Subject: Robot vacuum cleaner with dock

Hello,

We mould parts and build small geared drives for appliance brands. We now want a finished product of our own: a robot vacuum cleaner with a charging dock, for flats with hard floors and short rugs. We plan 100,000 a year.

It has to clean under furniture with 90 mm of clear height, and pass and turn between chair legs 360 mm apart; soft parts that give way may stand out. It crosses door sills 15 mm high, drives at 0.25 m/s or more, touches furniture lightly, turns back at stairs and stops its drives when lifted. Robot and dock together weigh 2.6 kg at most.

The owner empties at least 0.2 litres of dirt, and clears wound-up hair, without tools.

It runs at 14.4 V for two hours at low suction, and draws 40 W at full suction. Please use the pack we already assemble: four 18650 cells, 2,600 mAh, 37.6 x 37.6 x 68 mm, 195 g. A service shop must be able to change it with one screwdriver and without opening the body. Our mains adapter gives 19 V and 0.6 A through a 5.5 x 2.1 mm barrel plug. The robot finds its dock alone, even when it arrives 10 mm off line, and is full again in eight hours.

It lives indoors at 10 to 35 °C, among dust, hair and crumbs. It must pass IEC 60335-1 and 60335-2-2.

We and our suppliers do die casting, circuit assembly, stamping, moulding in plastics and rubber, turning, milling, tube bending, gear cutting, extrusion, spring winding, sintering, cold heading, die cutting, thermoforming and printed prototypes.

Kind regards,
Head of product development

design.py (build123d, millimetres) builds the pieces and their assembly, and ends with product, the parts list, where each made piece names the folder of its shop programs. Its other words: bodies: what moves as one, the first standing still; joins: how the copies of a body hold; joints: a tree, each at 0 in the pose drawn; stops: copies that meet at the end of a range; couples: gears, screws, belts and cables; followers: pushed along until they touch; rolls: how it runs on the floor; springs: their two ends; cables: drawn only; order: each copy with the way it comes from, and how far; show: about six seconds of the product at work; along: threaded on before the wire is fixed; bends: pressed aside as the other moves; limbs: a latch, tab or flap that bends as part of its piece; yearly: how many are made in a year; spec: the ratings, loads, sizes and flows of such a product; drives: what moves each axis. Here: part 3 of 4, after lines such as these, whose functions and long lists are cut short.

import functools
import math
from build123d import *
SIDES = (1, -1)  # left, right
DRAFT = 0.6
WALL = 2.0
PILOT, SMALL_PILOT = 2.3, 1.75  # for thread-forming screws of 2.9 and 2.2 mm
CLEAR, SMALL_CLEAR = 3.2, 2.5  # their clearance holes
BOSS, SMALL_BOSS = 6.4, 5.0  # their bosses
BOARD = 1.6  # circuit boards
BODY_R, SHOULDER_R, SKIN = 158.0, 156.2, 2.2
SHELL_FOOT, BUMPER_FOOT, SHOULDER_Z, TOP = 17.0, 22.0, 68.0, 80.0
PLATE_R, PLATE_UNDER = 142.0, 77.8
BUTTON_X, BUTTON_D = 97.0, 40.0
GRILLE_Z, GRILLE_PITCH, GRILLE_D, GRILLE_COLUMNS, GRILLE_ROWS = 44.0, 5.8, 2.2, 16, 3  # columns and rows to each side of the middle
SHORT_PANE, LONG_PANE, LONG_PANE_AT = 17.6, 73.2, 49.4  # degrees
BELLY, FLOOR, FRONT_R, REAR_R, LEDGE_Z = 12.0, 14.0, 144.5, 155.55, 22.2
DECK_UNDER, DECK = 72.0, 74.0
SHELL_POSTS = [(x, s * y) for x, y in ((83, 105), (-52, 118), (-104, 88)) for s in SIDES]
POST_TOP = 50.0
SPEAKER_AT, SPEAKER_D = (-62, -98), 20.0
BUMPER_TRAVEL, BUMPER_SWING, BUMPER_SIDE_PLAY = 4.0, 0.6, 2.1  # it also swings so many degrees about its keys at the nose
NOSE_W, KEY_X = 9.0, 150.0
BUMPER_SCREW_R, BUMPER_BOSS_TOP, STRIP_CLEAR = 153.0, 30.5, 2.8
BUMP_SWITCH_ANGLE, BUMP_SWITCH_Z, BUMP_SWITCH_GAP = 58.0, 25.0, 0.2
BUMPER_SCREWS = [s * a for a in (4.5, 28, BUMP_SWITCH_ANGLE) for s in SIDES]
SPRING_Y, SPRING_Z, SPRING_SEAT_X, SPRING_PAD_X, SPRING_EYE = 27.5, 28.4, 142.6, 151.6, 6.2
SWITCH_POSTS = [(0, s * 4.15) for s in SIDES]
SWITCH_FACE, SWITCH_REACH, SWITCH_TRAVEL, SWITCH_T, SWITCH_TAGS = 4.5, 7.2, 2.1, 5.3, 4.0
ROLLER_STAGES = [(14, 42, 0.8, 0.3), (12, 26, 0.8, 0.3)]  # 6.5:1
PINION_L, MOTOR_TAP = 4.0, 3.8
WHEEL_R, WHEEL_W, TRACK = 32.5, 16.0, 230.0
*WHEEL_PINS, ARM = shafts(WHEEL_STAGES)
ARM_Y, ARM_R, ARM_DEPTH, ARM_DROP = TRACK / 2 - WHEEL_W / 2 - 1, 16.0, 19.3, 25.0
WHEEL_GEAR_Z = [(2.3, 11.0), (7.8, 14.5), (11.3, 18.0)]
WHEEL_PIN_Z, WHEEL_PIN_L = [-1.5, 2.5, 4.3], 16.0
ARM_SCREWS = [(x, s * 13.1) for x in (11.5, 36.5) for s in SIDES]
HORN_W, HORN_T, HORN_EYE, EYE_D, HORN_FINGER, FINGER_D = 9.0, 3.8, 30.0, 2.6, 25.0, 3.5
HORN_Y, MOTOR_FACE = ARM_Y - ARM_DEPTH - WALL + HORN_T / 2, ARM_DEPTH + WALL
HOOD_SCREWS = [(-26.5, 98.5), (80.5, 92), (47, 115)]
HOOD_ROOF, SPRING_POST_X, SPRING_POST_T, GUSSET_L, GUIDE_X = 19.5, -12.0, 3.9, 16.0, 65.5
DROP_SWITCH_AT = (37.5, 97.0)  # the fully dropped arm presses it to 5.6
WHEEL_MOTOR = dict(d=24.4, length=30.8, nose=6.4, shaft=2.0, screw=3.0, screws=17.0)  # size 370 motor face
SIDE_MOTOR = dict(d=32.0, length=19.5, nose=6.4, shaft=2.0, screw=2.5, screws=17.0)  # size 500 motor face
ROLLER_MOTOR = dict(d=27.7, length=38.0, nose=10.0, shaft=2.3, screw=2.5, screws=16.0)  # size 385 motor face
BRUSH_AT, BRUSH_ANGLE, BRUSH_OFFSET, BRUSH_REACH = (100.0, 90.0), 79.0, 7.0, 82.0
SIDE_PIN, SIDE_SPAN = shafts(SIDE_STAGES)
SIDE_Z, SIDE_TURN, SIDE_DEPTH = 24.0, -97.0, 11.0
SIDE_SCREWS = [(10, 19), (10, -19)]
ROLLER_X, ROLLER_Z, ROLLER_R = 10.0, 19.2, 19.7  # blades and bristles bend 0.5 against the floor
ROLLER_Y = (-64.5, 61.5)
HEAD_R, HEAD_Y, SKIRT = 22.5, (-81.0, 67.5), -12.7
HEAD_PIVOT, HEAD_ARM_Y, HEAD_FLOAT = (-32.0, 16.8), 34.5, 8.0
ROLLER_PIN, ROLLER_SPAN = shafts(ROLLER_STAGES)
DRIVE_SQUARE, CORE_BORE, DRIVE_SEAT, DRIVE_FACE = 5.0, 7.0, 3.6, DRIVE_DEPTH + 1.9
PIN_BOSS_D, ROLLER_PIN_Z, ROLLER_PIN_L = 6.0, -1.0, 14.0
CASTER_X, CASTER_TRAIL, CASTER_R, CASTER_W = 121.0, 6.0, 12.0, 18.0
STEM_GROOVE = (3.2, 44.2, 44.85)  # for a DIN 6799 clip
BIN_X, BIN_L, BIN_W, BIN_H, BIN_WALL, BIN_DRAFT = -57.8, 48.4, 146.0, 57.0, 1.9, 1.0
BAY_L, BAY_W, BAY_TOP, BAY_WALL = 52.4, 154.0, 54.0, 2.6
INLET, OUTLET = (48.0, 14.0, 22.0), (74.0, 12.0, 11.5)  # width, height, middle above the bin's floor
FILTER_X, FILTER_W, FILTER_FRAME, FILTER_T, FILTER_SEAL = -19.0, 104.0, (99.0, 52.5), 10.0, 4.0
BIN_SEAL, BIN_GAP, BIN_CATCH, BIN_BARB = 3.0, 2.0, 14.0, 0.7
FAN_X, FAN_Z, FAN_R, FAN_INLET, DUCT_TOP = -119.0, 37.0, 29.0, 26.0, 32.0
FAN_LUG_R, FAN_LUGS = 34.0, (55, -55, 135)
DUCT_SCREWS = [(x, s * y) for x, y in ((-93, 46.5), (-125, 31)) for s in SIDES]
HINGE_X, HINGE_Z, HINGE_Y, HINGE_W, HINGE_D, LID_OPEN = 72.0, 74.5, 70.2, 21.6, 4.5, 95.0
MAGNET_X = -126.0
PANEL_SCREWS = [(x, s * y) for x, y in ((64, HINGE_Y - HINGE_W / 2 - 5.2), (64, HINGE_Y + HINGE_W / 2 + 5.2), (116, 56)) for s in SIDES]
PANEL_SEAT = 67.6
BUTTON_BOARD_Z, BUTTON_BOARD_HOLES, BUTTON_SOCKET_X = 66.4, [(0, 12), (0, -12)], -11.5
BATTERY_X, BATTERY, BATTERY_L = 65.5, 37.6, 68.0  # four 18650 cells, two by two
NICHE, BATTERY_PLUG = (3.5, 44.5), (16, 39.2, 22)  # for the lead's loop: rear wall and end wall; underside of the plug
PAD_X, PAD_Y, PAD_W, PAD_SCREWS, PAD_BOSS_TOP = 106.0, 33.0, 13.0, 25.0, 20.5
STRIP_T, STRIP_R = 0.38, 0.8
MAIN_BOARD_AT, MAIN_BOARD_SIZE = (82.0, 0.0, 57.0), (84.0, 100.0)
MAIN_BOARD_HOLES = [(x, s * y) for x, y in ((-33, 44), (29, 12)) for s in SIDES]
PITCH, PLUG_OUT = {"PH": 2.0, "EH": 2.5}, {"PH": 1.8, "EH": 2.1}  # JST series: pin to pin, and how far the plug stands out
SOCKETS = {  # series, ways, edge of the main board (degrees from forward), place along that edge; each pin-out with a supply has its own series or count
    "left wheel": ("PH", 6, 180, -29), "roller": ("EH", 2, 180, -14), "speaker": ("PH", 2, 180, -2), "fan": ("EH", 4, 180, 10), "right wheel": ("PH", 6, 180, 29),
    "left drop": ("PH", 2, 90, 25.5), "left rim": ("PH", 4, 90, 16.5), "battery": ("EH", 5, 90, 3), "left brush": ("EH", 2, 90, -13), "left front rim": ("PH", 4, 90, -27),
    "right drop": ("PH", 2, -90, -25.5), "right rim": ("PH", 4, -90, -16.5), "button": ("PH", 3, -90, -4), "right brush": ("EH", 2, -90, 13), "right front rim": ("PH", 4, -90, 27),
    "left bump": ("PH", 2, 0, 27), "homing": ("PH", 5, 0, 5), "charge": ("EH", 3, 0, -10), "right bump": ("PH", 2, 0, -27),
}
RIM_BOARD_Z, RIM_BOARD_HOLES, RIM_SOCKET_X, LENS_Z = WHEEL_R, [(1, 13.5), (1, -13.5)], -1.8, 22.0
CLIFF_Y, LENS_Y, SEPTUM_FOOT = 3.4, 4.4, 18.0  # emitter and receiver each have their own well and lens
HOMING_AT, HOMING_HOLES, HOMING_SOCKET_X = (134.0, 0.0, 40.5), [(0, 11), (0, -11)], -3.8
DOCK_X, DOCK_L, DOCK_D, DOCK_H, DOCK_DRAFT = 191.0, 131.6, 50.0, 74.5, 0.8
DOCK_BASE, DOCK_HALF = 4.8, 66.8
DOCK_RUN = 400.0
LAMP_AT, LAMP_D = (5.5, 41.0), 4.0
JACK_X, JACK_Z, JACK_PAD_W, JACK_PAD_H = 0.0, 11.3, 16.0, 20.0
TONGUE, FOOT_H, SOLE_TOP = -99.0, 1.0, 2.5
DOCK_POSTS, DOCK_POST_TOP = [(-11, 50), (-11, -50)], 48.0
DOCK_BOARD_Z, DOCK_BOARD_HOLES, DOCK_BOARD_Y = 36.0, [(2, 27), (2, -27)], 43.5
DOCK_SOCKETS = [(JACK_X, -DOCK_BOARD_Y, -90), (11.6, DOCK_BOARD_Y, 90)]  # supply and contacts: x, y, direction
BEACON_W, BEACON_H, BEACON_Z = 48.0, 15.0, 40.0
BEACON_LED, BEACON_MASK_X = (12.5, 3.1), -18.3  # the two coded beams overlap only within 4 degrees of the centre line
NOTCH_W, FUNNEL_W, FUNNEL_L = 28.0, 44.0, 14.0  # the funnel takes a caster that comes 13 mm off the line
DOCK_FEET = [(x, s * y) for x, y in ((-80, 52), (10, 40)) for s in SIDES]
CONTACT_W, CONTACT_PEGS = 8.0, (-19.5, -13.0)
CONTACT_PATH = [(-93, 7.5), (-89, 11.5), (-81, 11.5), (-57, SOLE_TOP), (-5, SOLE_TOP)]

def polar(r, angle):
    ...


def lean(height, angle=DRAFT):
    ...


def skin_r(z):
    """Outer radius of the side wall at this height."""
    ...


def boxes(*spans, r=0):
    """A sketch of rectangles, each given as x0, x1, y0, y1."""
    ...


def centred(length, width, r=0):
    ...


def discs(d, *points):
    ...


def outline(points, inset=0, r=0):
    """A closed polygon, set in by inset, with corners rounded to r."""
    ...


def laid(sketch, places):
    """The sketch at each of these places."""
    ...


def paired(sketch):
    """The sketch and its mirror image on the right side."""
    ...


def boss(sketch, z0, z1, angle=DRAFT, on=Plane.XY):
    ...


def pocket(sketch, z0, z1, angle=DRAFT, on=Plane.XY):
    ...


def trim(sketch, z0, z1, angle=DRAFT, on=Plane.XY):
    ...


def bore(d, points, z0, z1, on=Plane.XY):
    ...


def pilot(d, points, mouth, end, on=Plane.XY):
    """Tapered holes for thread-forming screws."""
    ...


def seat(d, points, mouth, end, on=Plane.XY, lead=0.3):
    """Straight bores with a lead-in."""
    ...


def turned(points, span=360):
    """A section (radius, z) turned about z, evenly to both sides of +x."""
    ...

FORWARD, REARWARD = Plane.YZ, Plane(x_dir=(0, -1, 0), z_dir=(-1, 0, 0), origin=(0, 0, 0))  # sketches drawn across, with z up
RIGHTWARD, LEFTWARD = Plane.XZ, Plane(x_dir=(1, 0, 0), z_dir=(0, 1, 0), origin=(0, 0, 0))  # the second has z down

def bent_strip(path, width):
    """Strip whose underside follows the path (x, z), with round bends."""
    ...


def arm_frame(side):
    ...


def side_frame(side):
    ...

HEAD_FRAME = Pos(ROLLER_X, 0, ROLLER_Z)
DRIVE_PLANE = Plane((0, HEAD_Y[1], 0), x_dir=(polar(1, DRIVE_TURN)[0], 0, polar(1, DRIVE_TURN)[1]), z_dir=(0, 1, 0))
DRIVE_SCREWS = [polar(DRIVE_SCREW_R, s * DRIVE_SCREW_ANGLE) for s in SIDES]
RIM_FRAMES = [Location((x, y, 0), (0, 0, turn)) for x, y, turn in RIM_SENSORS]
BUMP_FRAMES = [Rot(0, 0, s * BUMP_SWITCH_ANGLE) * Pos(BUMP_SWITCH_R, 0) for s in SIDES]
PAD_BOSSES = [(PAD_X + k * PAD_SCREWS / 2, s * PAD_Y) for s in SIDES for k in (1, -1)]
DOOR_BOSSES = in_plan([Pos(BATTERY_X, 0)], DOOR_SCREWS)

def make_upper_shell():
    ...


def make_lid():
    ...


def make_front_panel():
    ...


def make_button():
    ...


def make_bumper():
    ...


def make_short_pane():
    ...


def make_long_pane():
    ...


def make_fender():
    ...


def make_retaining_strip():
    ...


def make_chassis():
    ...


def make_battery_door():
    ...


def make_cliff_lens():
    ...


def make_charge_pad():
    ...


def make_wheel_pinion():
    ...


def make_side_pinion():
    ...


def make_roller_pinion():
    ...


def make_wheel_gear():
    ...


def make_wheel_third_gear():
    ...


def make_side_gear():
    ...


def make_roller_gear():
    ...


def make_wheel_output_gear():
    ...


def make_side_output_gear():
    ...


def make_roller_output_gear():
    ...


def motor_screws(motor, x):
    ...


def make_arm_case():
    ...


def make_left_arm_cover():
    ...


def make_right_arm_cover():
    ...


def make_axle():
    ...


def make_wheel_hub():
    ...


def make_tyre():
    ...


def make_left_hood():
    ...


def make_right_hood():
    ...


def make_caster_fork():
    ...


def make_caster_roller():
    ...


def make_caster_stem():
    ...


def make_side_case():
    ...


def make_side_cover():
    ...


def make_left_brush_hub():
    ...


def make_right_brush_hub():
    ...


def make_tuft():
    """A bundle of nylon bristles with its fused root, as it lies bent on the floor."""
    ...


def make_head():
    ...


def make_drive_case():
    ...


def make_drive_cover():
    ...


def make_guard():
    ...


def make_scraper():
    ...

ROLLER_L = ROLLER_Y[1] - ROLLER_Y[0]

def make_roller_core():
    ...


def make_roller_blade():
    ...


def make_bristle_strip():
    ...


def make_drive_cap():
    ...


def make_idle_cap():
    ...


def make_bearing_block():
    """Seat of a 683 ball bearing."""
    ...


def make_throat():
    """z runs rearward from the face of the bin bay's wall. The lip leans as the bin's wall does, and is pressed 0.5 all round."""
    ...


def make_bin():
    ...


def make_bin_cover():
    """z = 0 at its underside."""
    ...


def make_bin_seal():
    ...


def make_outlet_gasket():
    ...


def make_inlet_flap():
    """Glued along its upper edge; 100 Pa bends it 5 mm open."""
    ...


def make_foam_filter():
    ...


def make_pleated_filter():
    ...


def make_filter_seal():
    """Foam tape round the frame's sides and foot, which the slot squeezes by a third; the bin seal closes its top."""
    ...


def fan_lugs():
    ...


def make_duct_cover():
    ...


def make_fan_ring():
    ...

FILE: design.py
def make_exhaust_foam():
    """Lines the whole grille and quiets the air, which leaves its holes at some 10 m/s."""
    low, high = GRILLE_Z - 21, GRILLE_Z + 21
    with BuildPart() as foam:
        add(turned([(skin_r(z) - SKIN - depth, z) for z, depth in ((low, 0), (high, 0), (high, 3), (low, 3))], 80))
    return foam.part


# ---------------------------------------------------------------- dock


def pill(grow=0):
    return centred(DOCK_D + 2 * grow, DOCK_L - DOCK_D) + discs(DOCK_D + 2 * grow, *[(0, s * (DOCK_L - DOCK_D) / 2) for s in SIDES])


def beacon_opening(grow=0):
    return Pos(0, BEACON_Z) * centred(BEACON_W + 2 * grow, BEACON_H + 2 * grow, r=3 + grow)


def jack_notch():
    return boxes((JACK_X - JACK_PAD_W / 2 - 0.3, JACK_X + JACK_PAD_W / 2 + 0.3, -DOCK_HALF - 3, -DOCK_HALF + 9))


def make_dock_tower():
    roof = DOCK_H - WALL
    with BuildPart() as tower:
        boss(pill(), DOCK_BASE, DOCK_H, DOCK_DRAFT)
        fillet(tower.edges().group_by(Axis.Z)[-1], 0.6)
        pocket(pill(-WALL), DOCK_BASE, roof, DOCK_DRAFT)
        pocket(jack_notch(), DOCK_BASE, JACK_PAD_H + 0.2)
        boss(discs(LAMP_D + 2.8, LAMP_AT), roof, roof - 2)
        seat(LAMP_D, [LAMP_AT], roof - 2, DOCK_H)
        # Screw bosses and the beacon's window
        boss(discs(BOSS + 0.4, *DOCK_POSTS), roof, DOCK_POST_TOP)
        pilot(PILOT + 0.1, DOCK_POSTS, DOCK_POST_TOP, roof)
        pocket(beacon_opening(), DOCK_D / 2 - 4, DOCK_D, 0, REARWARD)
        # Wall between the two beacons, with a mask at its front edge
        x, y = BEACON_LED
        boss(boxes((BEACON_MASK_X + 1, x + 2, -0.85, 0.85), (BEACON_MASK_X, BEACON_MASK_X + 1.7, -y - 0.3, y + 0.3)), roof, DOCK_BOARD_Z + BOARD + 0.2)
    return tower.part


def caster_notch(grow=0):
    side = [(TONGUE + k * FUNNEL_L, (FUNNEL_W - k * (FUNNEL_W - NOTCH_W)) / 2) for k in (-0.5, 1.5)]
    funnel = outline(side + [(x, -y) for x, y in side[::-1]], -grow)
    return boxes((TONGUE - 30, TONGUE + 44 + grow, -NOTCH_W / 2 - grow, NOTCH_W / 2 + grow), r=12 + grow) + funnel


def sole_outline(grow=0):
    return boxes((TONGUE + 4.5 - grow, -12, -DOCK_HALF + 4.5 - grow, DOCK_HALF - 4.5 + grow), r=11) + boxes((-30, 0, -DOCK_HALF + 4.5 - grow, DOCK_HALF - 4.5 + grow)) + pill(-3.5 + grow) - caster_notch(2.2 - grow)


def make_dock_base():
    skin = SOLE_TOP + 0.4
    jack_y = -DOCK_HALF + WALL
    with BuildPart() as base:
        # Tongue with its sloping edge, and the tower's foot
        with BuildPart():
            boss(boxes((TONGUE, 30, -DOCK_HALF, DOCK_HALF), r=15), FOOT_H + 0.8, DOCK_BASE, 40)
            boss(boxes((TONGUE, 30, -DOCK_HALF, DOCK_HALF), r=15), FOOT_H, FOOT_H + 0.8, 0)
            trim(boxes((TONGUE - 5, JACK_X - JACK_PAD_W / 2 + 1, -80, 80)), 0, 10)
        boss(pill(0.15), FOOT_H, DOCK_BASE)
        # Socket pad
        with BuildPart():
            boss(boxes((JACK_X - JACK_PAD_W / 2, JACK_X + JACK_PAD_W / 2, -DOCK_HALF - 0.1, -DOCK_HALF + 9), r=0.8), FOOT_H, JACK_PAD_H)
            pocket(pill(-WALL), JACK_PAD_H, DOCK_BASE)
        # Socket's pocket, rim inside the tower, and posts
        boss(boxes((JACK_X - 6.3, JACK_X + 6.3, jack_y + 4, jack_y + 16.3)), DOCK_BASE, JACK_Z + 2)
        pocket(boxes((JACK_X - 4.75, JACK_X + 4.75, jack_y - 0.1, jack_y + 14.5)), JACK_PAD_H, DOCK_BASE)
        bore(6.8, [(JACK_X, JACK_Z)], -jack_y - 1, DOCK_HALF + 1, RIGHTWARD)
        boss((pill(-WALL - 0.2) - pill(-WALL - 1.4)) - boxes((JACK_X - 15, JACK_X + 15, -80, -50), (-30, -10, -PAD_Y - 7, PAD_Y + 7)), DOCK_BASE, DOCK_BASE + 2, 0)
        boss(discs(10.6, *DOCK_POSTS), skin, DOCK_POST_TOP)
        boss(discs(BOSS + 1, *DOCK_BOARD_HOLES), skin, DOCK_BOARD_Z)
        pocket(sole_outline(), FOOT_H, skin, 0)
        pocket(discs(7.2, *DOCK_POSTS), skin, DOCK_POST_TOP - WALL)
        bore(CLEAR, DOCK_POSTS, skin, DOCK_POST_TOP)
        pocket(discs(4.2, *DOCK_BOARD_HOLES), skin, DOCK_BOARD_Z - 10.5)
        pilot(PILOT, DOCK_BOARD_HOLES, DOCK_BOARD_Z, DOCK_BOARD_Z - 9)
        # Notch for the caster, and windows for the contacts
        pocket(caster_notch(), DOCK_BASE, FOOT_H)
        pocket(paired(boxes(*[(*span, PAD_Y - 4.6, PAD_Y + 4.6) for span in ((-94, -55), (-22, -4))], r=1)), FOOT_H + 0.5, DOCK_BASE, 0)
    return base.part


def make_dock_sole():
    with BuildPart() as sole:
        boss(sole_outline(-0.05), FOOT_H, SOLE_TOP, 0)
        boss(paired(boxes((-82, -26, 19, 20.2), (-90, -26, 46, 47.2), (14, 15.2, 4, 40))), SOLE_TOP, SOLE_TOP + 0.4, 0)
        boss(discs(2.4, *[(x, s * PAD_Y) for x in CONTACT_PEGS for s in SIDES]), SOLE_TOP, DOCK_BASE, 0)
        bore(7.2, DOCK_POSTS, FOOT_H, SOLE_TOP)
    return sole.part


def make_dock_contact():
    with BuildPart() as contact:
        add(bent_strip(CONTACT_PATH, CONTACT_W))
        bore(2.5, [(x, 0) for x in CONTACT_PEGS], 0, DOCK_BASE)
    return contact.part


def make_beacon_window():
    with BuildPart() as window:
        boss(centred(BEACON_W + 6, BEACON_H + 6, r=4), -1.2, 0, 0)
        boss(centred(BEACON_W - 0.3, BEACON_H - 0.3, r=3), 0, WALL, 0)
        pocket(centred(BEACON_W - 3.3, BEACON_H - 3.3, r=1.5), -1.2, WALL - 1.5)
    return window.part


def make_light_pipe():
    with BuildPart() as pipe:
        boss(discs(LAMP_D - 0.1), DOCK_H - 1.2, DOCK_H - 4, 0)
        boss(discs(LAMP_D - 0.1), DOCK_H - 4, DOCK_BOARD_Z + 4.5)
    return pipe.part


# ---------------------------------------------------------------- boards


def circuit_board(shape, holes, d):
    with BuildPart() as board:
        boss(shape, 0, BOARD, 0)
        bore(d, holes, 0, BOARD)
    return board.part


BOARD_OUTLINES = {  # x0, x1, y0, y1
    "main": (-MAIN_BOARD_SIZE[0] / 2, MAIN_BOARD_SIZE[0] / 2, -MAIN_BOARD_SIZE[1] / 2, MAIN_BOARD_SIZE[1] / 2),
    "rim": (-4.4, 6.6, -16.5, 16.5),
    "homing": (-7, 7, -14.5, 14.5),
    "button": (BUTTON_SOCKET_X - 1, 9, -16, 16),
    "dock": (-17, 16, -DOCK_BOARD_Y, DOCK_BOARD_Y),
}


def make_main_board():
    return circuit_board(boxes(BOARD_OUTLINES["main"], r=2), MAIN_BOARD_HOLES, CLEAR)


def make_rim_board():
    return circuit_board(boxes(BOARD_OUTLINES["rim"], r=2), RIM_BOARD_HOLES, SMALL_CLEAR)


def make_homing_board():
    return circuit_board(boxes(BOARD_OUTLINES["homing"], r=2), HOMING_HOLES, SMALL_CLEAR)


def make_button_board():
    return circuit_board(boxes(BOARD_OUTLINES["button"], r=2), BUTTON_BOARD_HOLES, SMALL_CLEAR)


def make_dock_board():
    return circuit_board(boxes(BOARD_OUTLINES["dock"], r=2), DOCK_BOARD_HOLES, CLEAR)


# ---------------------------------------------------------------- springs and bought parts

# The wheel spring is wound open, without initial tension, and its lengths run from hook to hook: 7.8 N as fitted, 3 N with the wheel fully dropped.
# That is 4.2 N at a tyre that carries 8, so the arm stays on its pad and the roller on the floor beyond the wheel's rated pull of 4.6 N.
WHEEL_SPRING = dict(wire=0.8, outer=7.0, active_coils=40, free_length=50.0)
WHEEL_SPRING_X = SPRING_POST_X - SPRING_POST_T - WHEEL_SPRING["wire"] / 2  # behind the hood's post
WHEEL_SPRING_L = ARM - EYE_D / 2 + WHEEL_SPRING["wire"] / 2 - WHEEL_SPRING_X  # to the horn's eye
BUMPER_SPRING = dict(wire=0.4, outer=6.0, active_coils=3, free_length=10.0)  # 0.55 N as fitted, 2.3 N at the stop
BUMPER_SPRING_L = SPRING_PAD_X - SPRING_SEAT_X - 0.3


def tube(outer, inner, length):
    with BuildPart() as piece:
        boss(discs(outer) - discs(inner), 0, length, 0)
    return piece.part


def make_wheel_spring():
    return tube(WHEEL_SPRING["outer"], WHEEL_SPRING["outer"] - 2 * WHEEL_SPRING["wire"], WHEEL_SPRING_L)


def make_bumper_spring():
    return tube(BUMPER_SPRING["outer"], BUMPER_SPRING["outer"] - 2 * BUMPER_SPRING["wire"], BUMPER_SPRING_L)


def make_screw(d, length, head, height, point=True):
    with BuildPart() as screw:
        tip = [(0.1 * d, -length), (d / 2, -length + 0.8 * d)] if point else [(0.38 * d, -length), (d / 2, -length + 0.12 * d)]
        add(turned([(0, -length), *tip, (d / 2, 0), (head / 2, 0), (head / 2, 0.5 * height), (0.32 * head, height), (0, height)]))
        pocket(centred(0.5 * head, 0.12 * head) + centred(0.12 * head, 0.5 * head), height, 0.4 * height, 0)
    return screw.part


def make_case_screw():
    with BuildPart() as screw:
        add(turned([(0, -9.5), (0.2, -9.5), (1.1, -7.8), (1.1, -0.9), (1.9, -0.1), (1.9, 0), (0, 0)]))
        pocket(centred(2, 0.5) + centred(0.5, 2), 0, -0.7, 0)
    return screw.part


def make_pin(d, length):
    with BuildPart() as pin:
        boss(discs(d), 0, length, 0)
        chamfer(pin.edges().filter_by(GeomType.CIRCLE), 0.2)
    return pin.part


def make_clip():
    with BuildPart() as clip:
        boss(discs(7) - discs(STEM_GROOVE[0]) - outline([(0, 0), (4, 1.2), (4, -1.2)]), 0, 0.6, 0)
    return clip.part


def make_motor(motor, encoder=False):
    """The can; its face is at z = 0 and the shaft points to -z."""
    d, length = motor["d"], motor["length"]
    with BuildPart() as can:
        boss(discs(d), 0, length, 0)
        chamfer(can.edges().filter_by(GeomType.CIRCLE), 0.5)
        boss(discs(motor["nose"]), 0, -1.7, 0)
        if encoder:
            boss(discs(d - 3), length, length + 1.2, 0)
            boss(boxes((-5, 5, 6.5, 10.5)), length + 1.2, length + 5, 0)
        else:
            boss(discs(motor["nose"]), length, length + 1, 0)
            boss(paired(boxes((-1, 1, d / 2 - 4, d / 2 - 3.5))), length, length + 2.5, 0)
        bore(motor["shaft"] + 0.06, [], -2, length + (2 if encoder else -1))
        bore(motor["screw"], motor_screws(motor, 0), 0, MOTOR_TAP)
    return can.part


def make_rotor(motor, reach, encoder=False):
    with BuildPart() as rotor:
        boss(discs(motor["shaft"]), -reach, motor["length"] + (2 if encoder else -1.1), 0)
        if encoder:
            boss(discs(11), motor["length"] + 2, motor["length"] + 4.5, 0)
    return rotor.part


def make_fan():
    with BuildPart() as case:
        boss(discs(2 * FAN_R) + boxes((-27, -7, -33, 0)), 0, 19, 0)
        boss(discs(36), 19, 26, 0)
        boss(boxes((-14, 16, -14, 14), r=3), 26, 27.6, 0)
        boss(boxes((8, 15, -5, 5)), 27.6, 31, 0)
        boss(laid(boxes((FAN_R - 1, FAN_LUG_R, -3.5, 3.5)), [Rot(0, 0, angle) for angle in FAN_LUGS]), 7, 9, 0)
        boss(discs(7.6, *fan_lugs()), 5, 11, 0)  # rubber bushes
        bore(CLEAR, fan_lugs(), 5, 11)
        pocket(discs(2 * FAN_R - 3) + boxes((-25.5, -8.5, -33, 0)), 1.5, 17.5, 0)
        bore(FAN_INLET, [], 0, 2)
        bore(3.06, [], 17, 24.1)
    return case.part


def make_impeller():
    with BuildPart() as impeller:
        boss(discs(46), 15, 16.5, 0)
        boss(discs(46) - discs(FAN_INLET), 2.5, 3.5, 0)
        boss(laid(Pos(17, 0) * Rot(0, 0, -35) * centred(10.5, 0.9), PolarLocations(0, 11).locations), 3.5, 15, 0)
        boss(discs(3), 15, 24, 0)
    return impeller.part


def make_switch():
    """Lies on its side; the plunger points along +x."""
    with BuildPart() as body:
        boss(boxes((SWITCH_FACE - 6.5, SWITCH_FACE, -6.65, 6.65)), 0, SWITCH_T, 0)
        boss(boxes(*[(-4.5, -1, k * SWITCH_TAGS - 0.2, k * SWITCH_TAGS + 0.2) for k in (-1, 0, 1)]), SWITCH_T / 2 - 0.5, SWITCH_T / 2 + 0.5, 0)
        boss(discs(2.2, *SWITCH_POSTS), 0, -1.5, 0)
        pocket(boxes((1.5 - SWITCH_TRAVEL, SWITCH_FACE, -0.7, 0.7)), SWITCH_T / 2 - 1, SWITCH_T / 2 + 1, 0)
    return body.part


def make_plunger():
    with BuildPart() as plunger:
        boss(boxes((1.5, SWITCH_REACH, -0.65, 0.65)), SWITCH_T / 2 - 0.95, SWITCH_T / 2 + 0.95, 0)
    return plunger.part


def make_tact_switch():
    with BuildPart() as body:
        boss(centred(6, 6), 0, 3.4, 0)
        bore(3.55, [], 1.5, 3.4)
    return body.part


def make_tact_key():
    with BuildPart() as key:
        boss(discs(3.5), 2, 4.3, 0)
    return key.part


def make_socket(ways):
    """Side-entry JST PH header with its keyed plug; the mouth is at x = 0."""
    with BuildPart() as socket:
        boss(boxes((-7.6, 0, -ways - 0.95, ways + 0.95)), 0, 4.8, 0)
        boss(boxes((0, PLUG_OUT["PH"], -ways - 0.8, ways + 0.8)), 0.4, 4.6, 0)
        boss(boxes((-3, PLUG_OUT["PH"], -0.8, 0.8)), 4.6, 5.1, 0)
    return socket.part


def make_eh_socket(ways):
    """Side-entry JST EH header with its keyed plug; the mouth is at x = 0."""
    half = PITCH["EH"] * (ways + 1) / 2
    with BuildPart() as socket:
        boss(boxes((-8.2, 0, -half, half)), 0, 4.2, 0)
        boss(boxes((0, PLUG_OUT["EH"], 0.25 - half, half - 0.25)), 0.4, 4.2, 0)
    return socket.part


def make_small_socket():
    """Top-entry JST SH header with its keyed plug."""
    with BuildPart() as socket:
        boss(centred(2.9, 6), 0, 4.25, 0)
        boss(centred(2.6, 7), 4.25, 6.3, 0)
    return socket.part


def make_flat_socket():
    """Side-entry JST SH header with its keyed plug; the mouth is at x = 0."""
    with BuildPart() as socket:
        boss(boxes((0, 4.25, -3, 3)), 0, 2.9, 0)
        boss(boxes((-2, 0, -3.5, 3.5)), 0.1, 2.8, 0)
    return socket.part

def make_battery():
    """The pack, with the lead's latching plug in its socket."""
    x, y, z = BATTERY_PLUG
    with BuildPart() as pack:
        boss(Pos(0, BATTERY / 2) * centred(BATTERY, BATTERY, r=9.3), -BATTERY_L / 2, BATTERY_L / 2, 0, RIGHTWARD)
        boss(boxes((x - 3, x + 2.6, BATTERY_L / 2 - 1, y + 4)), z, z + 8, 0)
    return pack.part


def make_battery_pad():
    with BuildPart() as pad:
        boss(centred(18, BATTERY_L - 8, r=2), 0, 2, 0)
    return pad.part


def make_speaker():
    with BuildPart() as speaker:
        boss(discs(SPEAKER_D), 0, 2.5, 0)
        boss(discs(12), 2.5, 4.5, 0)
        boss(paired(boxes((6.5, 8.5, 1.5, 3.5))), 2.5, 3, 0)
        bore(SPEAKER_D - 3, [], 0, 0.8)
    return speaker.part


def make_jack():
    """Socket for a 5.5 x 2.1 barrel plug; its face is at y = 0."""
    with BuildPart() as jack:
        boss(boxes((-4.5, 4.5, 0, 14.2)), 0, 11, 0)
        pocket(discs(6.3, (0, 6.5)) - discs(2, (0, 6.5)), 0, -10, 0, RIGHTWARD)
    return jack.part


def make_foot():
    with BuildPart() as foot:
        boss(discs(10), 0, -FOOT_H, 38)
    return foot.part


# ---------------------------------------------------------------- places

FLIP = Rot(180, 0, 0)
ARMS, SIDE_DRIVES = [arm_frame(s) for s in SIDES], [side_frame(s) for s in SIDES]
BRUSHES = [Location((BRUSH_AT[0], s * BRUSH_AT[1], 0), (0, 0, s * BRUSH_ANGLE)) for s in SIDES]
DRIVE = HEAD_FRAME * DRIVE_PLANE.location
ROLLER = DRIVE * Pos(0, 0, ROLLER_Y[0] - HEAD_Y[1])
BEARING = Location((ROLLER_X, ROLLER_Y[0] - WALL - 0.6, ROLLER_Z), (90, 0, 0))
BIN, FAN, DOCK, MAIN = Pos(BIN_X, 0, FLOOR), Pos(FAN_X, 0, FAN_Z), Pos(DOCK_X, 0, 0), Pos(*MAIN_BOARD_AT)
PIVOT = (ROLLER_X + HEAD_PIVOT[0], 0, ROLLER_Z + HEAD_PIVOT[1])
FILTER = BIN * Pos(FILTER_X, 0, BIN_H - FILTER_FRAME[1] / 2) * FORWARD.location
SWITCHES = [Pos(DROP_SWITCH_AT[0], s * DROP_SWITCH_AT[1], WHEEL_R + HOOD_ROOF) for s in SIDES] + [frame * Pos(0, 0, BUMP_SWITCH_Z) for frame in BUMP_FRAMES]
WHEEL_MOTORS = [arm * Pos(ARM, 0, MOTOR_FACE) * Rot(0, 0, turn) for arm, turn in zip(ARMS, (0, 180))]
SIDE_MOTORS = [drive * Pos(SIDE_SPAN, 0, SIDE_DEPTH + WALL) * Rot(0, 0, turn) for drive, turn in zip(SIDE_DRIVES, (0, 180))]  # each has its plus tag on its own +y
ROLLER_MOTOR_AT, JACK = DRIVE * Pos(ROLLER_SPAN, 0, 0) * FLIP, DOCK * Pos(JACK_X, WALL - DOCK_HALF, DOCK_BASE)
SENSOR_SOCKETS = [frame * Pos(RIM_SOCKET_X, 0, RIM_BOARD_Z + BOARD) for frame in RIM_FRAMES] + [Pos(*HOMING_AT) * Pos(HOMING_SOCKET_X, 0, BOARD)]
BUTTON_SOCKET = Pos(BUTTON_X + BUTTON_SOCKET_X, 0, BUTTON_BOARD_Z + BOARD)
DOCK_PLUGS = [DOCK * Location((x, y, DOCK_BOARD_Z + BOARD), (0, 0, turn)) for x, y, turn in DOCK_SOCKETS]


def facing_rear(x, y, z, tilt=0):
    """On a wall that faces -x and looks up by tilt."""
    return Pos(x, y, z) * Rot(0, tilt, 0) * REARWARD.location


def socket_place(name):
    """A socket's mouth, on the main board."""
    *_, edge, along = SOCKETS[name]
    return Rot(0, 0, edge) * Pos(MAIN_BOARD_SIZE[edge % 180 != 0] / 2, along, BOARD)


def socket_places(series, ways):
    return [MAIN * socket_place(name) for name in SOCKETS if SOCKETS[name][:2] == (series, ways)]


def from_above(points, z, frames=(Pos(),)):
    return [frame * Pos(x, y, z) for frame in frames for x, y in points]


def from_below(points, z, frames=(Pos(),)):
    return [place * FLIP for place in from_above(points, z, frames)]


def copies(piece, places):
    return [place * piece for place in places]


if __name__ == "__main__":
    screw, long_screw, small_screw = make_screw(2.9, 9.5, 5.5, 2.4), make_screw(2.9, 13, 5.5, 2.4), make_screw(2.2, 6.5, 4.2, 1.8)
    m3_screw, m25_screw = make_screw(3, 5, 5.6, 2.4, point=False), make_screw(2.5, 5, 5, 2.1, point=False)
    magnet = make_pin(6, 2)
    assembly = Compound(children=[
        Pos() * make_chassis(),  # Chassis-1
        Pos() * make_upper_shell(),  # Upper shell-1
        *copies(screw, from_below(SHELL_POSTS, POST_TOP - WALL)),  # Shell screw
        Pos() * make_lid(),  # Lid-1
        *copies(magnet, [Pos(MAGNET_X, 0, DECK - 0.6), Pos(MAGNET_X, 0, PLATE_UNDER - 2)]),  # Magnet
        Pos() * make_front_panel(),  # Front panel-1
        *copies(make_screw(2.2, 9.5, 4.2, 1.8), from_below(PANEL_SCREWS, PANEL_SEAT)),  # Panel screw
        Pos(BUTTON_X, 0, 0) * make_button(),  # Button-1
        Pos(BUTTON_X, 0, BUTTON_BOARD_Z) * make_button_board(),  # Button board-1
        Pos(BUTTON_X, 0, BUTTON_BOARD_Z + BOARD) * make_tact_switch(),  # Tact switch-1
        Pos(BUTTON_X, 0, BUTTON_BOARD_Z + BOARD) * make_tact_key(),  # Tact key-1
        BUTTON_SOCKET * make_flat_socket(),  # Button socket-1
        *copies(small_screw, from_below(BUTTON_BOARD_HOLES, BUTTON_BOARD_Z, [Pos(BUTTON_X, 0)])),  # Button board screw
        Pos() * make_bumper(),  # Bumper-1
        Pos() * make_short_pane(),  # Short pane-1
        *copies(make_long_pane(), [Rot(0, 0, s * LONG_PANE_AT) for s in SIDES]),  # Long pane
        Pos() * make_fender(),  # Fender-1
        Pos() * make_retaining_strip(),  # Retaining strip-1
        *copies(small_screw, from_below([polar(BUMPER_SCREW_R, a) for a in BUMPER_SCREWS], BUMPER_FOOT - WALL)),  # Strip screw
        *copies(make_bumper_spring(), [Pos(SPRING_SEAT_X, s * SPRING_Y, SPRING_Z) * FORWARD.location for s in SIDES]),  # Bumper spring
        *copies(make_switch(), SWITCHES),  # Microswitch
        *copies(make_plunger(), SWITCHES),  # Switch plunger
        *copies(make_arm_case(), ARMS),  # Arm case
        ARMS[0] * make_left_arm_cover(),  # Left arm cover-1
        ARMS[1] * make_right_arm_cover(),  # Right arm cover-1
        *copies(make_case_screw(), from_above(ARM_SCREWS, MOTOR_FACE, ARMS)),  # Arm screw
        *copies(tube(9, 6, 4), from_above([(0, 0)], -2, ARMS)),  # Outer bush
        *copies(tube(7, 4, 4), from_above([(0, 0)], 10, ARMS)),  # Inner bush
        *copies(make_axle(), ARMS),  # Axle
        *copies(make_wheel_hub(), ARMS),  # Wheel hub
        *copies(make_tyre(), ARMS),  # Tyre
        *copies(make_wheel_output_gear(), ARMS),  # Wheel output gear
        *copies(make_wheel_third_gear(), from_above([(WHEEL_PINS[0], 0)], WHEEL_GEAR_Z[0][0], ARMS)),  # Wheel third gear
        *copies(make_wheel_gear(), [arm * Pos(WHEEL_PINS[k], 0, WHEEL_GEAR_Z[k][0]) for arm in ARMS for k in (1, 2)]),  # Wheel gear
        *copies(make_pin(2, WHEEL_PIN_L), [arm * Pos(x, 0, z) for arm in ARMS for x, z in zip(WHEEL_PINS, WHEEL_PIN_Z)]),  # Wheel gear pin
        *copies(make_motor(WHEEL_MOTOR, encoder=True), WHEEL_MOTORS),  # Wheel motor
        *copies(make_rotor(WHEEL_MOTOR, 6.5, encoder=True), from_above([(ARM, 0)], MOTOR_FACE, ARMS)),  # Wheel rotor
        *copies(make_wheel_pinion(), from_above([(ARM, 0)], MOTOR_FACE - 6.5, ARMS)),  # Wheel pinion
        *copies(m3_screw, from_below(motor_screws(WHEEL_MOTOR, ARM), ARM_DEPTH, ARMS)),  # Wheel motor screw
        Pos(0, 0, WHEEL_R) * make_left_hood(),  # Left hood-1
        Pos(0, 0, WHEEL_R) * make_right_hood(),  # Right hood-1
        *copies(screw, from_above([(x, s * y) for s in SIDES for x, y in HOOD_SCREWS], WHEEL_R + WALL)),  # Hood screw
        *copies(make_wheel_spring(), [Pos(WHEEL_SPRING_X, s * HORN_Y, WHEEL_R + HORN_EYE) * FORWARD.location for s in SIDES]),  # Wheel spring
        Pos(CASTER_X, 0, 0) * make_caster_fork(),  # Caster fork-1
        Pos(CASTER_X, 0, 0) * make_caster_stem(),  # Caster stem-1
        Pos(CASTER_X, 0, STEM_GROOVE[1]) * make_clip(),  # Caster clip-1
        Location((CASTER_X - CASTER_TRAIL, 0, CASTER_R), (90, 0, 0)) * make_caster_roller(),  # Caster roller-1
        Location((CASTER_X - CASTER_TRAIL, 12, CASTER_R), (90, 0, 0)) * make_pin(3, 24),  # Caster pin-1
        *copies(make_side_case(), SIDE_DRIVES),  # Side case
        *copies(make_side_cover(), SIDE_DRIVES),  # Side cover
        *copies(long_screw, from_above(SIDE_SCREWS, SIDE_DEPTH + WALL, SIDE_DRIVES)),  # Side drive screw
        *copies(make_side_output_gear(), SIDE_DRIVES),  # Side output gear
        *copies(make_side_gear(), from_above([(SIDE_PIN, 0)], 1.75, SIDE_DRIVES)),  # Side gear
        *copies(make_pin(2, 14), from_above([(SIDE_PIN, 0)], -2, SIDE_DRIVES)),  # Side gear pin
        *copies(make_motor(SIDE_MOTOR), SIDE_MOTORS),  # Side motor
        *copies(make_rotor(SIDE_MOTOR, 7), from_above([(SIDE_SPAN, 0)], SIDE_DEPTH + WALL, SIDE_DRIVES)),  # Side rotor
        *copies(make_side_pinion(), from_above([(SIDE_SPAN, 0)], SIDE_DEPTH + WALL - 7, SIDE_DRIVES)),  # Side pinion
        *copies(m25_screw, from_below(motor_screws(SIDE_MOTOR, SIDE_SPAN), SIDE_DEPTH, SIDE_DRIVES)),  # Side motor screw
        BRUSHES[0] * make_left_brush_hub(),  # Left brush hub-1
        BRUSHES[1] * make_right_brush_hub(),  # Right brush hub-1
        *copies(make_tuft(), [brush * Rot(0, 0, turn) * Pos(0, -s * BRUSH_OFFSET) for s, brush in zip(SIDES, BRUSHES) for turn in (0, 180)]),  # Bristle tuft
        *copies(screw, from_below([(0, 0)], 5.7, BRUSHES)),  # Brush screw
        HEAD_FRAME * make_head(),  # Head-1
        facing_rear(BIN_X + BAY_L / 2 + BAY_WALL - lean(PIVOT[2] - FLOOR + 1), 0, PIVOT[2], -DRAFT) * make_throat(),  # Throat-1
        DRIVE * make_drive_case(),  # Drive case-1
        DRIVE * make_drive_cover(),  # Drive cover-1
        *copies(screw, from_above(DRIVE_SCREWS, DRIVE_SEAT, [DRIVE])),  # Drive screw
        DRIVE * Pos(0, 0, -3) * tube(13, 10, 5),  # Drive bush-1
        DRIVE * make_roller_output_gear(),  # Roller output gear-1
        DRIVE * Pos(ROLLER_PIN, 0, 2.3) * make_roller_gear(),  # Roller gear-1
        DRIVE * Pos(ROLLER_PIN, 0, ROLLER_PIN_Z) * make_pin(3, ROLLER_PIN_L),  # Roller gear pin-1
        ROLLER_MOTOR_AT * make_motor(ROLLER_MOTOR),  # Roller motor-1
        ROLLER_MOTOR_AT * make_rotor(ROLLER_MOTOR, 11.3),  # Roller rotor-1
        DRIVE * Pos(ROLLER_SPAN, 0, 11.3) * FLIP * make_roller_pinion(),  # Roller pinion-1
        *copies(m25_screw, from_above(motor_screws(ROLLER_MOTOR, ROLLER_SPAN), WALL, [DRIVE])),  # Roller motor screw
        ROLLER * make_roller_core(),  # Roller core-1
        *copies(make_roller_blade(), [ROLLER * Rot(0, 0, turn) for turn in (0, 180)]),  # Roller blade
        *copies(make_bristle_strip(), [ROLLER * Rot(0, 0, turn) for turn in (90, 270)]),  # Bristle strip
        ROLLER * Pos(0, 0, ROLLER_L) * make_drive_cap(),  # Drive cap-1
        ROLLER * FLIP * make_idle_cap(),  # Idle cap-1
        ROLLER * FLIP * Pos(0, 0, -6.2) * make_pin(3, 12),  # Idle pin-1
        BEARING * tube(4.3, 3, 3),  # Bearing inner ring-1
        BEARING * tube(7, 4.4, 3),  # Bearing outer ring-1
        BEARING * make_bearing_block(),  # Bearing block-1
        HEAD_FRAME * make_guard(),  # Guard-1
        HEAD_FRAME * Pos(-19, sum(ROLLER_Y) / 2, SKIRT - WALL - 2.1) * FORWARD.location * make_scraper(),  # Scraper-1
        BIN * make_bin(),  # Bin-1
        BIN * Pos(0, 0, BIN_H) * make_bin_seal(),  # Bin seal-1
        BIN * Pos(0, 0, BIN_H + BIN_GAP) * make_bin_cover(),  # Bin cover-1
        BIN * facing_rear(BIN_L / 2 - BIN_WALL + lean(INLET[2], BIN_DRAFT), 0, INLET[2], BIN_DRAFT) * make_inlet_flap(),  # Inlet flap-1
        BIN * facing_rear(-BIN_L / 2 - lean(OUTLET[2], BIN_DRAFT), 0, OUTLET[2], -BIN_DRAFT) * make_outlet_gasket(),  # Outlet gasket-1
        FILTER * make_pleated_filter(),  # Pleated filter-1
        FILTER * make_filter_seal(),  # Filter seal-1
        BIN * Pos(FILTER_X + FILTER_T, 0, (BIN_H + BIN_WALL) / 2) * FORWARD.location * make_foam_filter(),  # Foam filter-1
        Pos() * make_duct_cover(),  # Duct cover-1
        *copies(screw, from_above(DUCT_SCREWS, DUCT_TOP + WALL)),  # Duct screw
        Pos(FAN_X, 0, DUCT_TOP + WALL) * make_fan_ring(),  # Fan ring-1
        FAN * make_fan(),  # Fan-1
        FAN * make_impeller(),  # Impeller-1
        *copies(long_screw, from_above(fan_lugs(), 11, [FAN])),  # Fan screw
        Rot(0, 0, 180) * make_exhaust_foam(),  # Exhaust foam-1
        Pos(BATTERY_X, 0, FLOOR) * make_battery(),  # Battery-1
        Pos(BATTERY_X, 0, FLOOR + BATTERY) * make_battery_pad(),  # Battery pad-1
        Pos(BATTERY_X, 0, 0) * make_battery_door(),  # Battery door-1
        *copies(screw, from_below(DOOR_BOSSES, FLOOR + 0.6)),  # Door screw
        *copies(make_charge_pad(), [Pos(PAD_X, s * PAD_Y, 0) for s in SIDES]),  # Charge pad
        *copies(small_screw, from_above(PAD_BOSSES, PAD_BOSS_TOP + STRIP_T)),  # Pad screw
        MAIN * make_main_board(),  # Main board-1
        *copies(screw, from_above(MAIN_BOARD_HOLES, BOARD, [MAIN])),  # Main board screw
        *copies(make_socket(2), socket_places("PH", 2)),  # Two-way socket
        *copies(make_socket(3), socket_places("PH", 3)),  # Three-way socket
        *copies(make_socket(4), socket_places("PH", 4)),  # Four-way socket
        *copies(make_socket(5), socket_places("PH", 5)),  # Five-way socket
        *copies(make_socket(6), socket_places("PH", 6)),  # Six-way socket
        *copies(make_eh_socket(2), socket_places("EH", 2)),  # Two-way EH socket
        *copies(make_eh_socket(3), socket_places("EH", 3)),  # Three-way EH socket
        *copies(make_eh_socket(4), socket_places("EH", 4)),  # Four-way EH socket
        *copies(make_eh_socket(5), socket_places("EH", 5)),  # Five-way EH socket
        *copies(make_cliff_lens(), from_above([(0, s * LENS_Y) for s in SIDES], LENS_Z, RIM_FRAMES)),  # Cliff lens
        *copies(make_rim_board(), from_above([(0, 0)], RIM_BOARD_Z, RIM_FRAMES)),  # Rim board
        *copies(small_screw, from_above(RIM_BOARD_HOLES, RIM_BOARD_Z + BOARD, RIM_FRAMES)),  # Rim board screw
        Pos(*HOMING_AT) * make_homing_board(),  # Homing board-1
        *copies(small_screw, from_above(HOMING_HOLES, BOARD, [Pos(*HOMING_AT)])),  # Homing board screw
        *copies(make_small_socket(), SENSOR_SOCKETS),  # Sensor socket
        Pos(*SPEAKER_AT, FLOOR) * make_speaker(),  # Speaker-1
        DOCK * make_dock_base(),  # Dock base-1
        DOCK * make_dock_tower(),  # Dock tower-1
        *copies(screw, from_below(DOCK_POSTS, DOCK_POST_TOP - WALL, [DOCK])),  # Dock screw
        DOCK * make_dock_sole(),  # Dock sole-1
        *copies(make_dock_contact(), [DOCK * Pos(0, s * PAD_Y, 0) for s in SIDES]),  # Dock contact
        DOCK * facing_rear(WALL - DOCK_D / 2 + lean(BEACON_Z - DOCK_BASE, DOCK_DRAFT), 0, BEACON_Z, DOCK_DRAFT) * make_beacon_window(),  # Beacon window-1
        DOCK * Pos(*LAMP_AT, 0) * make_light_pipe(),  # Light pipe-1
        DOCK * Pos(0, 0, DOCK_BOARD_Z) * make_dock_board(),  # Dock board-1
        *copies(screw, from_above(DOCK_BOARD_HOLES, DOCK_BOARD_Z + BOARD, [DOCK])),  # Dock board screw
        *copies(make_socket(2), DOCK_PLUGS),  # Dock socket
        JACK * make_jack(),  # Supply socket-1
        *copies(make_foot(), from_above(DOCK_FEET, FOOT_H, [DOCK])),  # Dock foot
    ])


# ---------------------------------------------------------------- product

GREY, PLATE_GREY, BLACK, WHITE = "#3e3f41 plastic", "#68696c plastic", "#1d1d1e plastic", "#ece9df plastic"
SMOKE = "#060606 plastic"
UP, DOWN, AHEAD, BEHIND = [0, 0, 1], [0, 0, -1], [1, 0, 0], [-1, 0, 0]
HANDS = [("left", 1, 1), ("right", -1, 2)]  # name, side, number of the copy


def made(name, material, finish, **more):
    return {name: {"folder": name.lower().replace(" ", "_"), "material": material, "finish": finish, **more}}


def bought(names, what, **more):
    return {name: {"bought": what, **more} for name in names.split(", ")}


def tapped(motor):
    pitch = 0.5 if motor["screw"] == 3 else 0.45
    return [{"male": False, "d": motor["screw"], "pitch": pitch, "from": [x, y, 0], "to": [x, y, MOTOR_TAP]} for x, y in motor_screws(motor, 0)]


def named(name, *numbers):
    return [f"{name}-{n}" for n in numbers]


def share(name, each, n):
    """The copies of one side, where each side has so many."""
    return named(name, *range(each * (n - 1) + 1, each * n + 1))


def point(frame, *at):
    return [round(v, 3) for v in (frame * Pos(*at)).position]


def put(what, way=None, travel=40, **more):
    return {"put": [what] if isinstance(what, str) else what, **({"from": way, "travel": travel} if way else {}), **more}


def hinge(name, on, at, axis, **more):
    return {"name": name, "type": "hinge", "on": on, "moves": name, "at": at, "axis": axis, **more}


def slide(name, on, at, axis, travel, **more):
    return {"name": name, "type": "slide", "on": on, "moves": name, "at": at, "axis": axis, "range": [0, travel], **more}


def train(stages, shafts_):
    """Couples of a gear train; shafts_ lists joint, pinion and wheel from the output to the motor."""
    return [{"follows": fast[0], "drive": slow[0], "ratio": round(-stage[1] / stage[0], 5), "between": [fast[1], slow[2]]} for stage, slow, fast in zip(stages[::-1], shafts_, shafts_[1:])]


WHEEL_MOTOR_NAME = "DC motor 370, 12 V 6000 rpm 5 W, with knurled shaft and Hall encoder"
SIDE_MOTOR_NAME = "DC motor 500, 12 V 4500 rpm 1.5 W, with knurled shaft"
ROLLER_MOTOR_NAME = "DC motor 385, 12 V 9000 rpm 10 W"
FAN_NAME = "brushless DC motor 14.4 V 20 W 15000 rpm with blower fan, driver and rubber bushes"
SWITCH_NAME = "long-stroke sealed microswitch, D2HW pattern with posts, 24 V 1 A"
SOCKET_NAMES = {
    ("PH", 2): "Two-way socket", ("PH", 3): "Three-way socket", ("PH", 4): "Four-way socket", ("PH", 5): "Five-way socket", ("PH", 6): "Six-way socket",
    ("EH", 2): "Two-way EH socket", ("EH", 3): "Three-way EH socket", ("EH", 4): "Four-way EH socket", ("EH", 5): "Five-way EH socket",
}
SOCKET_AMPS = {"PH": 2, "EH": 3}
SOCKET_COPIES = [f"{piece}-{k + 1}" for kind, piece in SOCKET_NAMES.items() for k in range(len(socket_places(*kind)))]
SENSOR_BOARDS = dict(enumerate([*named("Rim board", 1, 2, 3, 4), "Homing board-1"], 1))
DOCK_COPIES = ["Dock base-1", "Dock tower-1", "Dock sole-1", "Beacon window-1", "Light pipe-1", "Dock board-1", "Supply socket-1",
               *named("Dock screw", 1, 2), *named("Dock contact", 1, 2), *named("Dock socket", 1, 2), *named("Dock board screw", 1, 2), *named("Dock foot", 1, 2, 3, 4)]

pieces = {
    **made("Chassis", "ABS", BLACK), **made("Upper shell", "ABS", GREY), **made("Lid", "ABS", PLATE_GREY), **made("Front panel", "ABS", PLATE_GREY),
    **made("Button", "ABS", PLATE_GREY), **made("Bumper", "PC-ABS", GREY), **made("Short pane", "PC", SMOKE), **made("Long pane", "PC", SMOKE),
    **made("Fender", "rubber EPDM", "black rubber"), **made("Retaining strip", "ABS", BLACK), **made("Battery door", "ABS V0", BLACK), **made("Cliff lens", "PC", "clear"),
    **made("Arm case", "PC-ABS", BLACK), **made("Left arm cover", "PC-ABS", BLACK), **made("Right arm cover", "PC-ABS", BLACK),
    **made("Left hood", "ABS", BLACK), **made("Right hood", "ABS", BLACK), **made("Wheel hub", "ABS", BLACK), **made("Tyre", "TPU", "#2a2a2b plastic"),
    **made("Axle", "cold-heading steel C10C", "zinc steel"), **made("Caster stem", "cold-heading steel C10C", "zinc steel"),
    **made("Wheel pinion", "PA6", WHITE), **made("Side pinion", "brass C360", "brass"), **made("Roller pinion", "brass C360", "brass"),
    **made("Wheel gear", "acetal (POM)", WHITE), **made("Wheel third gear", "PA6", WHITE), **made("Wheel output gear", "acetal (POM)", WHITE),
    **made("Side gear", "PA6", WHITE), **made("Side output gear", "acetal (POM)", WHITE), **made("Roller gear", "PA6", WHITE), **made("Roller output gear", "acetal (POM)", WHITE),
    **made("Caster fork", "acetal (POM)", BLACK), **made("Caster roller", "PA6", BLACK),
    **made("Side case", "PA6", BLACK), **made("Side cover", "PA6", BLACK), **made("Left brush hub", "PA6", BLACK), **made("Right brush hub", "PA6", BLACK),
    **made("Head", "ABS", BLACK), **made("Throat", "TPE", "#55575a plastic"), **made("Drive case", "ABS", BLACK), **made("Drive cover", "ABS", BLACK),
    **made("Roller core", "ABS", "#55575a plastic"), **made("Roller blade", "TPE", "#8b8e92 plastic"), **made("Drive cap", "acetal (POM)", WHITE), **made("Idle cap", "acetal (POM)", WHITE),
    **made("Bearing block", "ABS", BLACK), **made("Guard", "ABS", BLACK), **made("Scraper", "rubber NBR", "black rubber"),
    **made("Bin", "ABS", "clear"), **made("Bin cover", "ABS", "#55575a plastic"), **made("Bin seal", "foam", "#202020 foam"), **made("Inlet flap", "PET", "clear", flexible=True),
    **made("Outlet gasket", "foam", "#202020 foam"), **made("Foam filter", "foam", "#303234 foam"), **made("Duct cover", "ABS", BLACK),
    **made("Fan ring", "foam", "#202020 foam"), **made("Battery pad", "foam", "#202020 foam"),
    **made("Wheel spring", "stainless steel 304", "stainless steel"), **made("Bumper spring", "stainless steel 304", "stainless steel"),
    **made("Charge pad", "brass C260", "nickel"), **made("Dock contact", "phosphor bronze", "nickel", flexible=True),
    **made("Main board", "FR4", "green"), **made("Rim board", "FR4", "green"), **made("Homing board", "FR4", "green"), **made("Button board", "FR4", "green"), **made("Dock board", "FR4", "green"),
    **made("Dock base", "ABS", "#4e4f52 plastic"), **made("Dock tower", "ABS", "#58595c plastic"), **made("Dock sole", "ABS", BLACK), **made("Beacon window", "PC", SMOKE), **made("Light pipe", "PC", "clear"),
    **bought("Shell screw, Hood screw, Brush screw, Drive screw, Duct screw, Door screw, Main board screw, Dock screw, Dock board screw", "TAPPING 2.9x9.5"),
    **bought("Side drive screw, Fan screw", "TAPPING 2.9x13"),
    **bought("Panel screw", "TAPPING 2.2x9.5"), **bought("Button board screw, Strip screw, Pad screw, Rim board screw, Homing board screw", "TAPPING 2.2x6.5"),
    **bought("Arm screw", "countersunk tapping screw ISO 7050 2.2 x 9.5", finish="zinc steel", material="steel", grams=0.25, threads=[{"male": True, "d": 2.2, "pitch": -0.8, "from": [0, 0, -1], "to": [0, 0, -9.5]}]),
    **bought("Wheel motor screw", "ISO7045 M3x5"), **bought("Side motor screw, Roller motor screw", "ISO7045 M2.5x5"),  # with a locking patch
    **bought("Wheel gear pin", "ISO2338 2x16"), **bought("Side gear pin", "ISO2338 2x14"), **bought("Roller gear pin", "ISO2338 3x14"),
    **bought("Idle pin", "knurled steel pin 3 x 12", finish="zinc steel", material="steel", grams=0.65),
    **bought("Caster pin", "steel pin 3 x 24, knurled at one end", finish="zinc steel", material="steel", grams=1.3),
    **bought("Caster clip", "DIN6799 3.2"), **bought("Magnet", "MAGNET 6x2"), **bought("Dock foot", "FOOT 10x1"), **bought("Bearing inner ring, Bearing outer ring", "BEARING 683"),
    **bought("Outer bush", "sintered bronze bush 6 x 9 x 4", finish="bronze", material="sintered bronze", grams=1),
    **bought("Inner bush", "sintered bronze bush 4 x 7 x 4", finish="bronze", material="sintered bronze", grams=0.7),
    **bought("Drive bush", "sintered bronze bush 10 x 13 x 5", finish="bronze", material="sintered bronze", grams=1.8),
    **bought("Wheel motor", WHEEL_MOTOR_NAME, finish="zinc steel", material="steel", grams=52, threads=tapped(WHEEL_MOTOR)), **bought("Wheel rotor", WHEEL_MOTOR_NAME, finish="steel", material="steel", grams=2.5),
    **bought("Side motor", SIDE_MOTOR_NAME, finish="zinc steel", material="steel", grams=44, threads=tapped(SIDE_MOTOR)), **bought("Side rotor", SIDE_MOTOR_NAME, finish="steel", material="steel", grams=0.6),
    **bought("Roller motor", ROLLER_MOTOR_NAME, finish="zinc steel", material="steel", grams=72, threads=tapped(ROLLER_MOTOR)), **bought("Roller rotor", ROLLER_MOTOR_NAME, finish="steel", material="steel", grams=1.6),
    **bought("Fan", FAN_NAME, finish=BLACK, material="PBT-GF30", grams=75), **bought("Impeller", FAN_NAME, finish=WHITE, material="PBT-GF30", grams=25),
    **bought("Microswitch", SWITCH_NAME, finish=BLACK, material="PBT-GF30", grams=0.6), **bought("Switch plunger", SWITCH_NAME, finish="#c0281e plastic", material="acetal (POM)", grams=0.05),
    **bought("Tact switch", "tactile switch 6 x 6 x 4.3", finish="steel", material="PA6", grams=0.2), **bought("Tact key", "tactile switch 6 x 6 x 4.3", finish=BLACK, material="PA6", grams=0.03),
    **{piece: {"bought": f"JST {series} {ways}-way side-entry connector with plug, {SOCKET_AMPS[series]} A", "finish": WHITE, "material": "PA6", "grams": 0.15 * ways}
       for (series, ways), piece in SOCKET_NAMES.items()},
    **bought("Dock socket", "JST PH 2-way side-entry connector with plug, 2 A", finish=WHITE, material="PA6", grams=0.3),
    **bought("Sensor socket", "JST SH 4-way top-entry connector with plug, 1 A", finish=WHITE, material="PA6", grams=0.15),
    **bought("Button socket", "JST SH 4-way side-entry connector with plug, 1 A", finish=WHITE, material="PA6", grams=0.15),
    **bought("Battery", "lithium-ion battery pack 4 x 18650, 14.4 V 2600 mAh, with protection board, thermistor and latching plug", finish="#2c5fa8 plastic", material="PVC", grams=195),
    **bought("Speaker", "speaker 20 mm 8 ohm 0.5 W", finish="steel", material="steel", grams=3),
    **bought("Supply socket", "DC socket 5.5 x 2.1, 30 V 2 A", finish="#101010 plastic", material="PBT-GF30", grams=1.5),
    **bought("Pleated filter", "pleated H11 air filter in its frame, 99 x 52.5 x 10", finish="#f2f2ee paper", material="card", grams=12),
    **bought("Filter seal", "self-adhesive foam sealing tape 10 x 4, 212 mm", finish="#202020 foam", material="foam", grams=0.6),
    **bought("Exhaust foam", "open-cell filter foam strip 42 x 3, 215 mm", finish="#202020 foam", material="foam", grams=0.9),  # glued along its edges only
    **bought("Bristle tuft", "nylon bristle tuft, 64 mm, set at 13 degrees", finish="#38383a plastic", material="PA6", grams=0.6, flexible=True),
    **bought("Bristle strip", "nylon strip brush with T foot, 126 mm", finish="#202020 plastic", material="PA6", grams=3, flexible=True),
}

bodies = {
    "frame": ["Chassis-1"],
    "lid": ["Lid-1", "Magnet-2"],
    "bumper": ["Bumper-1", "Fender-1", "Retaining strip-1", "Short pane-1", *named("Long pane", 1, 2), *share("Strip screw", len(BUMPER_SCREWS), 1)],
    "key": ["Tact key-1"],
    "caster swivel": ["Caster fork-1", "Caster stem-1", "Caster clip-1", "Caster pin-1"],
    "caster roller": ["Caster roller-1"],
    "head": ["Head-1", "Drive case-1", "Drive cover-1", "Drive bush-1", "Roller gear pin-1", "Roller motor-1", "Bearing outer ring-1", "Bearing block-1", "Guard-1", "Scraper-1",
             *named("Drive screw", 1, 2), *named("Roller motor screw", 1, 2)],
    "roller": ["Roller core-1", "Roller output gear-1", "Drive cap-1", "Idle cap-1", "Idle pin-1", "Bearing inner ring-1", *named("Roller blade", 1, 2), *named("Bristle strip", 1, 2)],
    "roller gear": ["Roller gear-1"],
    "roller rotor": ["Roller rotor-1", "Roller pinion-1"],
    "fan": ["Impeller-1"],
    "bin": ["Bin-1", "Bin seal-1", "Bin cover-1", "Inlet flap-1", "Outlet gasket-1", "Pleated filter-1", "Filter seal-1", "Foam filter-1"],
    "dock": DOCK_COPIES,
}
joints = [
    hinge("lid", "frame", [HINGE_X, 0, HINGE_Z], [0, 1, 0], range=[0, LID_OPEN]),
    # A hit on a shoulder or flank swings the bumper about its keys, while the far hook holds: the nose goes back 1.6, and only the near switch trips
    {"name": "bumper", "type": "turn-slide", "on": "frame", "moves": "bumper", "at": [KEY_X, 0, SPRING_Z], "axis": BEHIND, "about": UP,
     "range": {"slide": [0, BUMPER_TRAVEL], "turn": [-BUMPER_SWING, BUMPER_SWING]}, "after": {"bumper.slide": 1.6}},
    slide("key", "frame", [BUTTON_X, 0, BUTTON_BOARD_Z + 4], DOWN, 0.5),
    hinge("caster swivel", "frame", [CASTER_X, 0, 38], UP),
    hinge("caster roller", "caster swivel", [CASTER_X - CASTER_TRAIL, 0, CASTER_R], [0, 1, 0]),
    hinge("head", "frame", list(PIVOT), [0, -1, 0], range=[0, HEAD_FLOAT]),
    hinge("roller", "head", point(DRIVE, 0, 0, 0), [0, 1, 0]),  # turns as the wheels do, and throws the dirt back over the scraper
    hinge("roller gear", "head", point(DRIVE, ROLLER_PIN, 0, 7), [0, 1, 0]),
    hinge("roller rotor", "head", point(DRIVE, ROLLER_SPAN, 0, -10), [0, 1, 0]),
    hinge("fan", "frame", point(FAN, 0, 0, 20), UP),
    slide("bin", "frame", point(BIN, 0, 0, 30), UP, 70, comes_out=True, holds_by="hand", after={"lid": LID_OPEN}),  # it rests on the floor of its bay, wedged by its gasket
    slide("dock", "frame", [DOCK_X, 0, DOCK_BASE], AHEAD, DOCK_RUN, loose=True),
]
couples = train(ROLLER_STAGES, [("roller", None, "Roller output gear-1"), ("roller gear", "Roller gear-1", "Roller gear-1"), ("roller rotor", "Roller pinion-1", None)])
stops = [
    {"joint": "lid", "at": 0, "between": ["Lid-1", "Upper shell-1"]}, {"joint": "lid", "at": LID_OPEN, "between": ["Lid-1", "Front panel-1"]},
    *[{"joint": "bumper.slide", "at": at, "between": ["Bumper-1", "Chassis-1"]} for at in (0, BUMPER_TRAVEL)],
    {"joint": "head", "at": 0, "between": ["Head-1", "Chassis-1"]}, {"joint": "head", "at": HEAD_FLOAT, "between": ["Drive case-1", "Upper shell-1"]},
    {"joint": "bin", "at": 0, "between": ["Bin-1", "Chassis-1"]},
]
followers = [{"joint": "key", "between": ["Tact key-1", "button"], "toward": -1}]
drives = [
    {"joint": "roller", "by": ["Roller motor-1", "Roller rotor-1"], "rated": 0.043, "peak": 0.14, "speed": 7500},
    {"joint": "fan", "by": ["Fan-1", "Impeller-1"], "rated": 0.009, "peak": 0.015, "speed": 90000},
]
springs = []
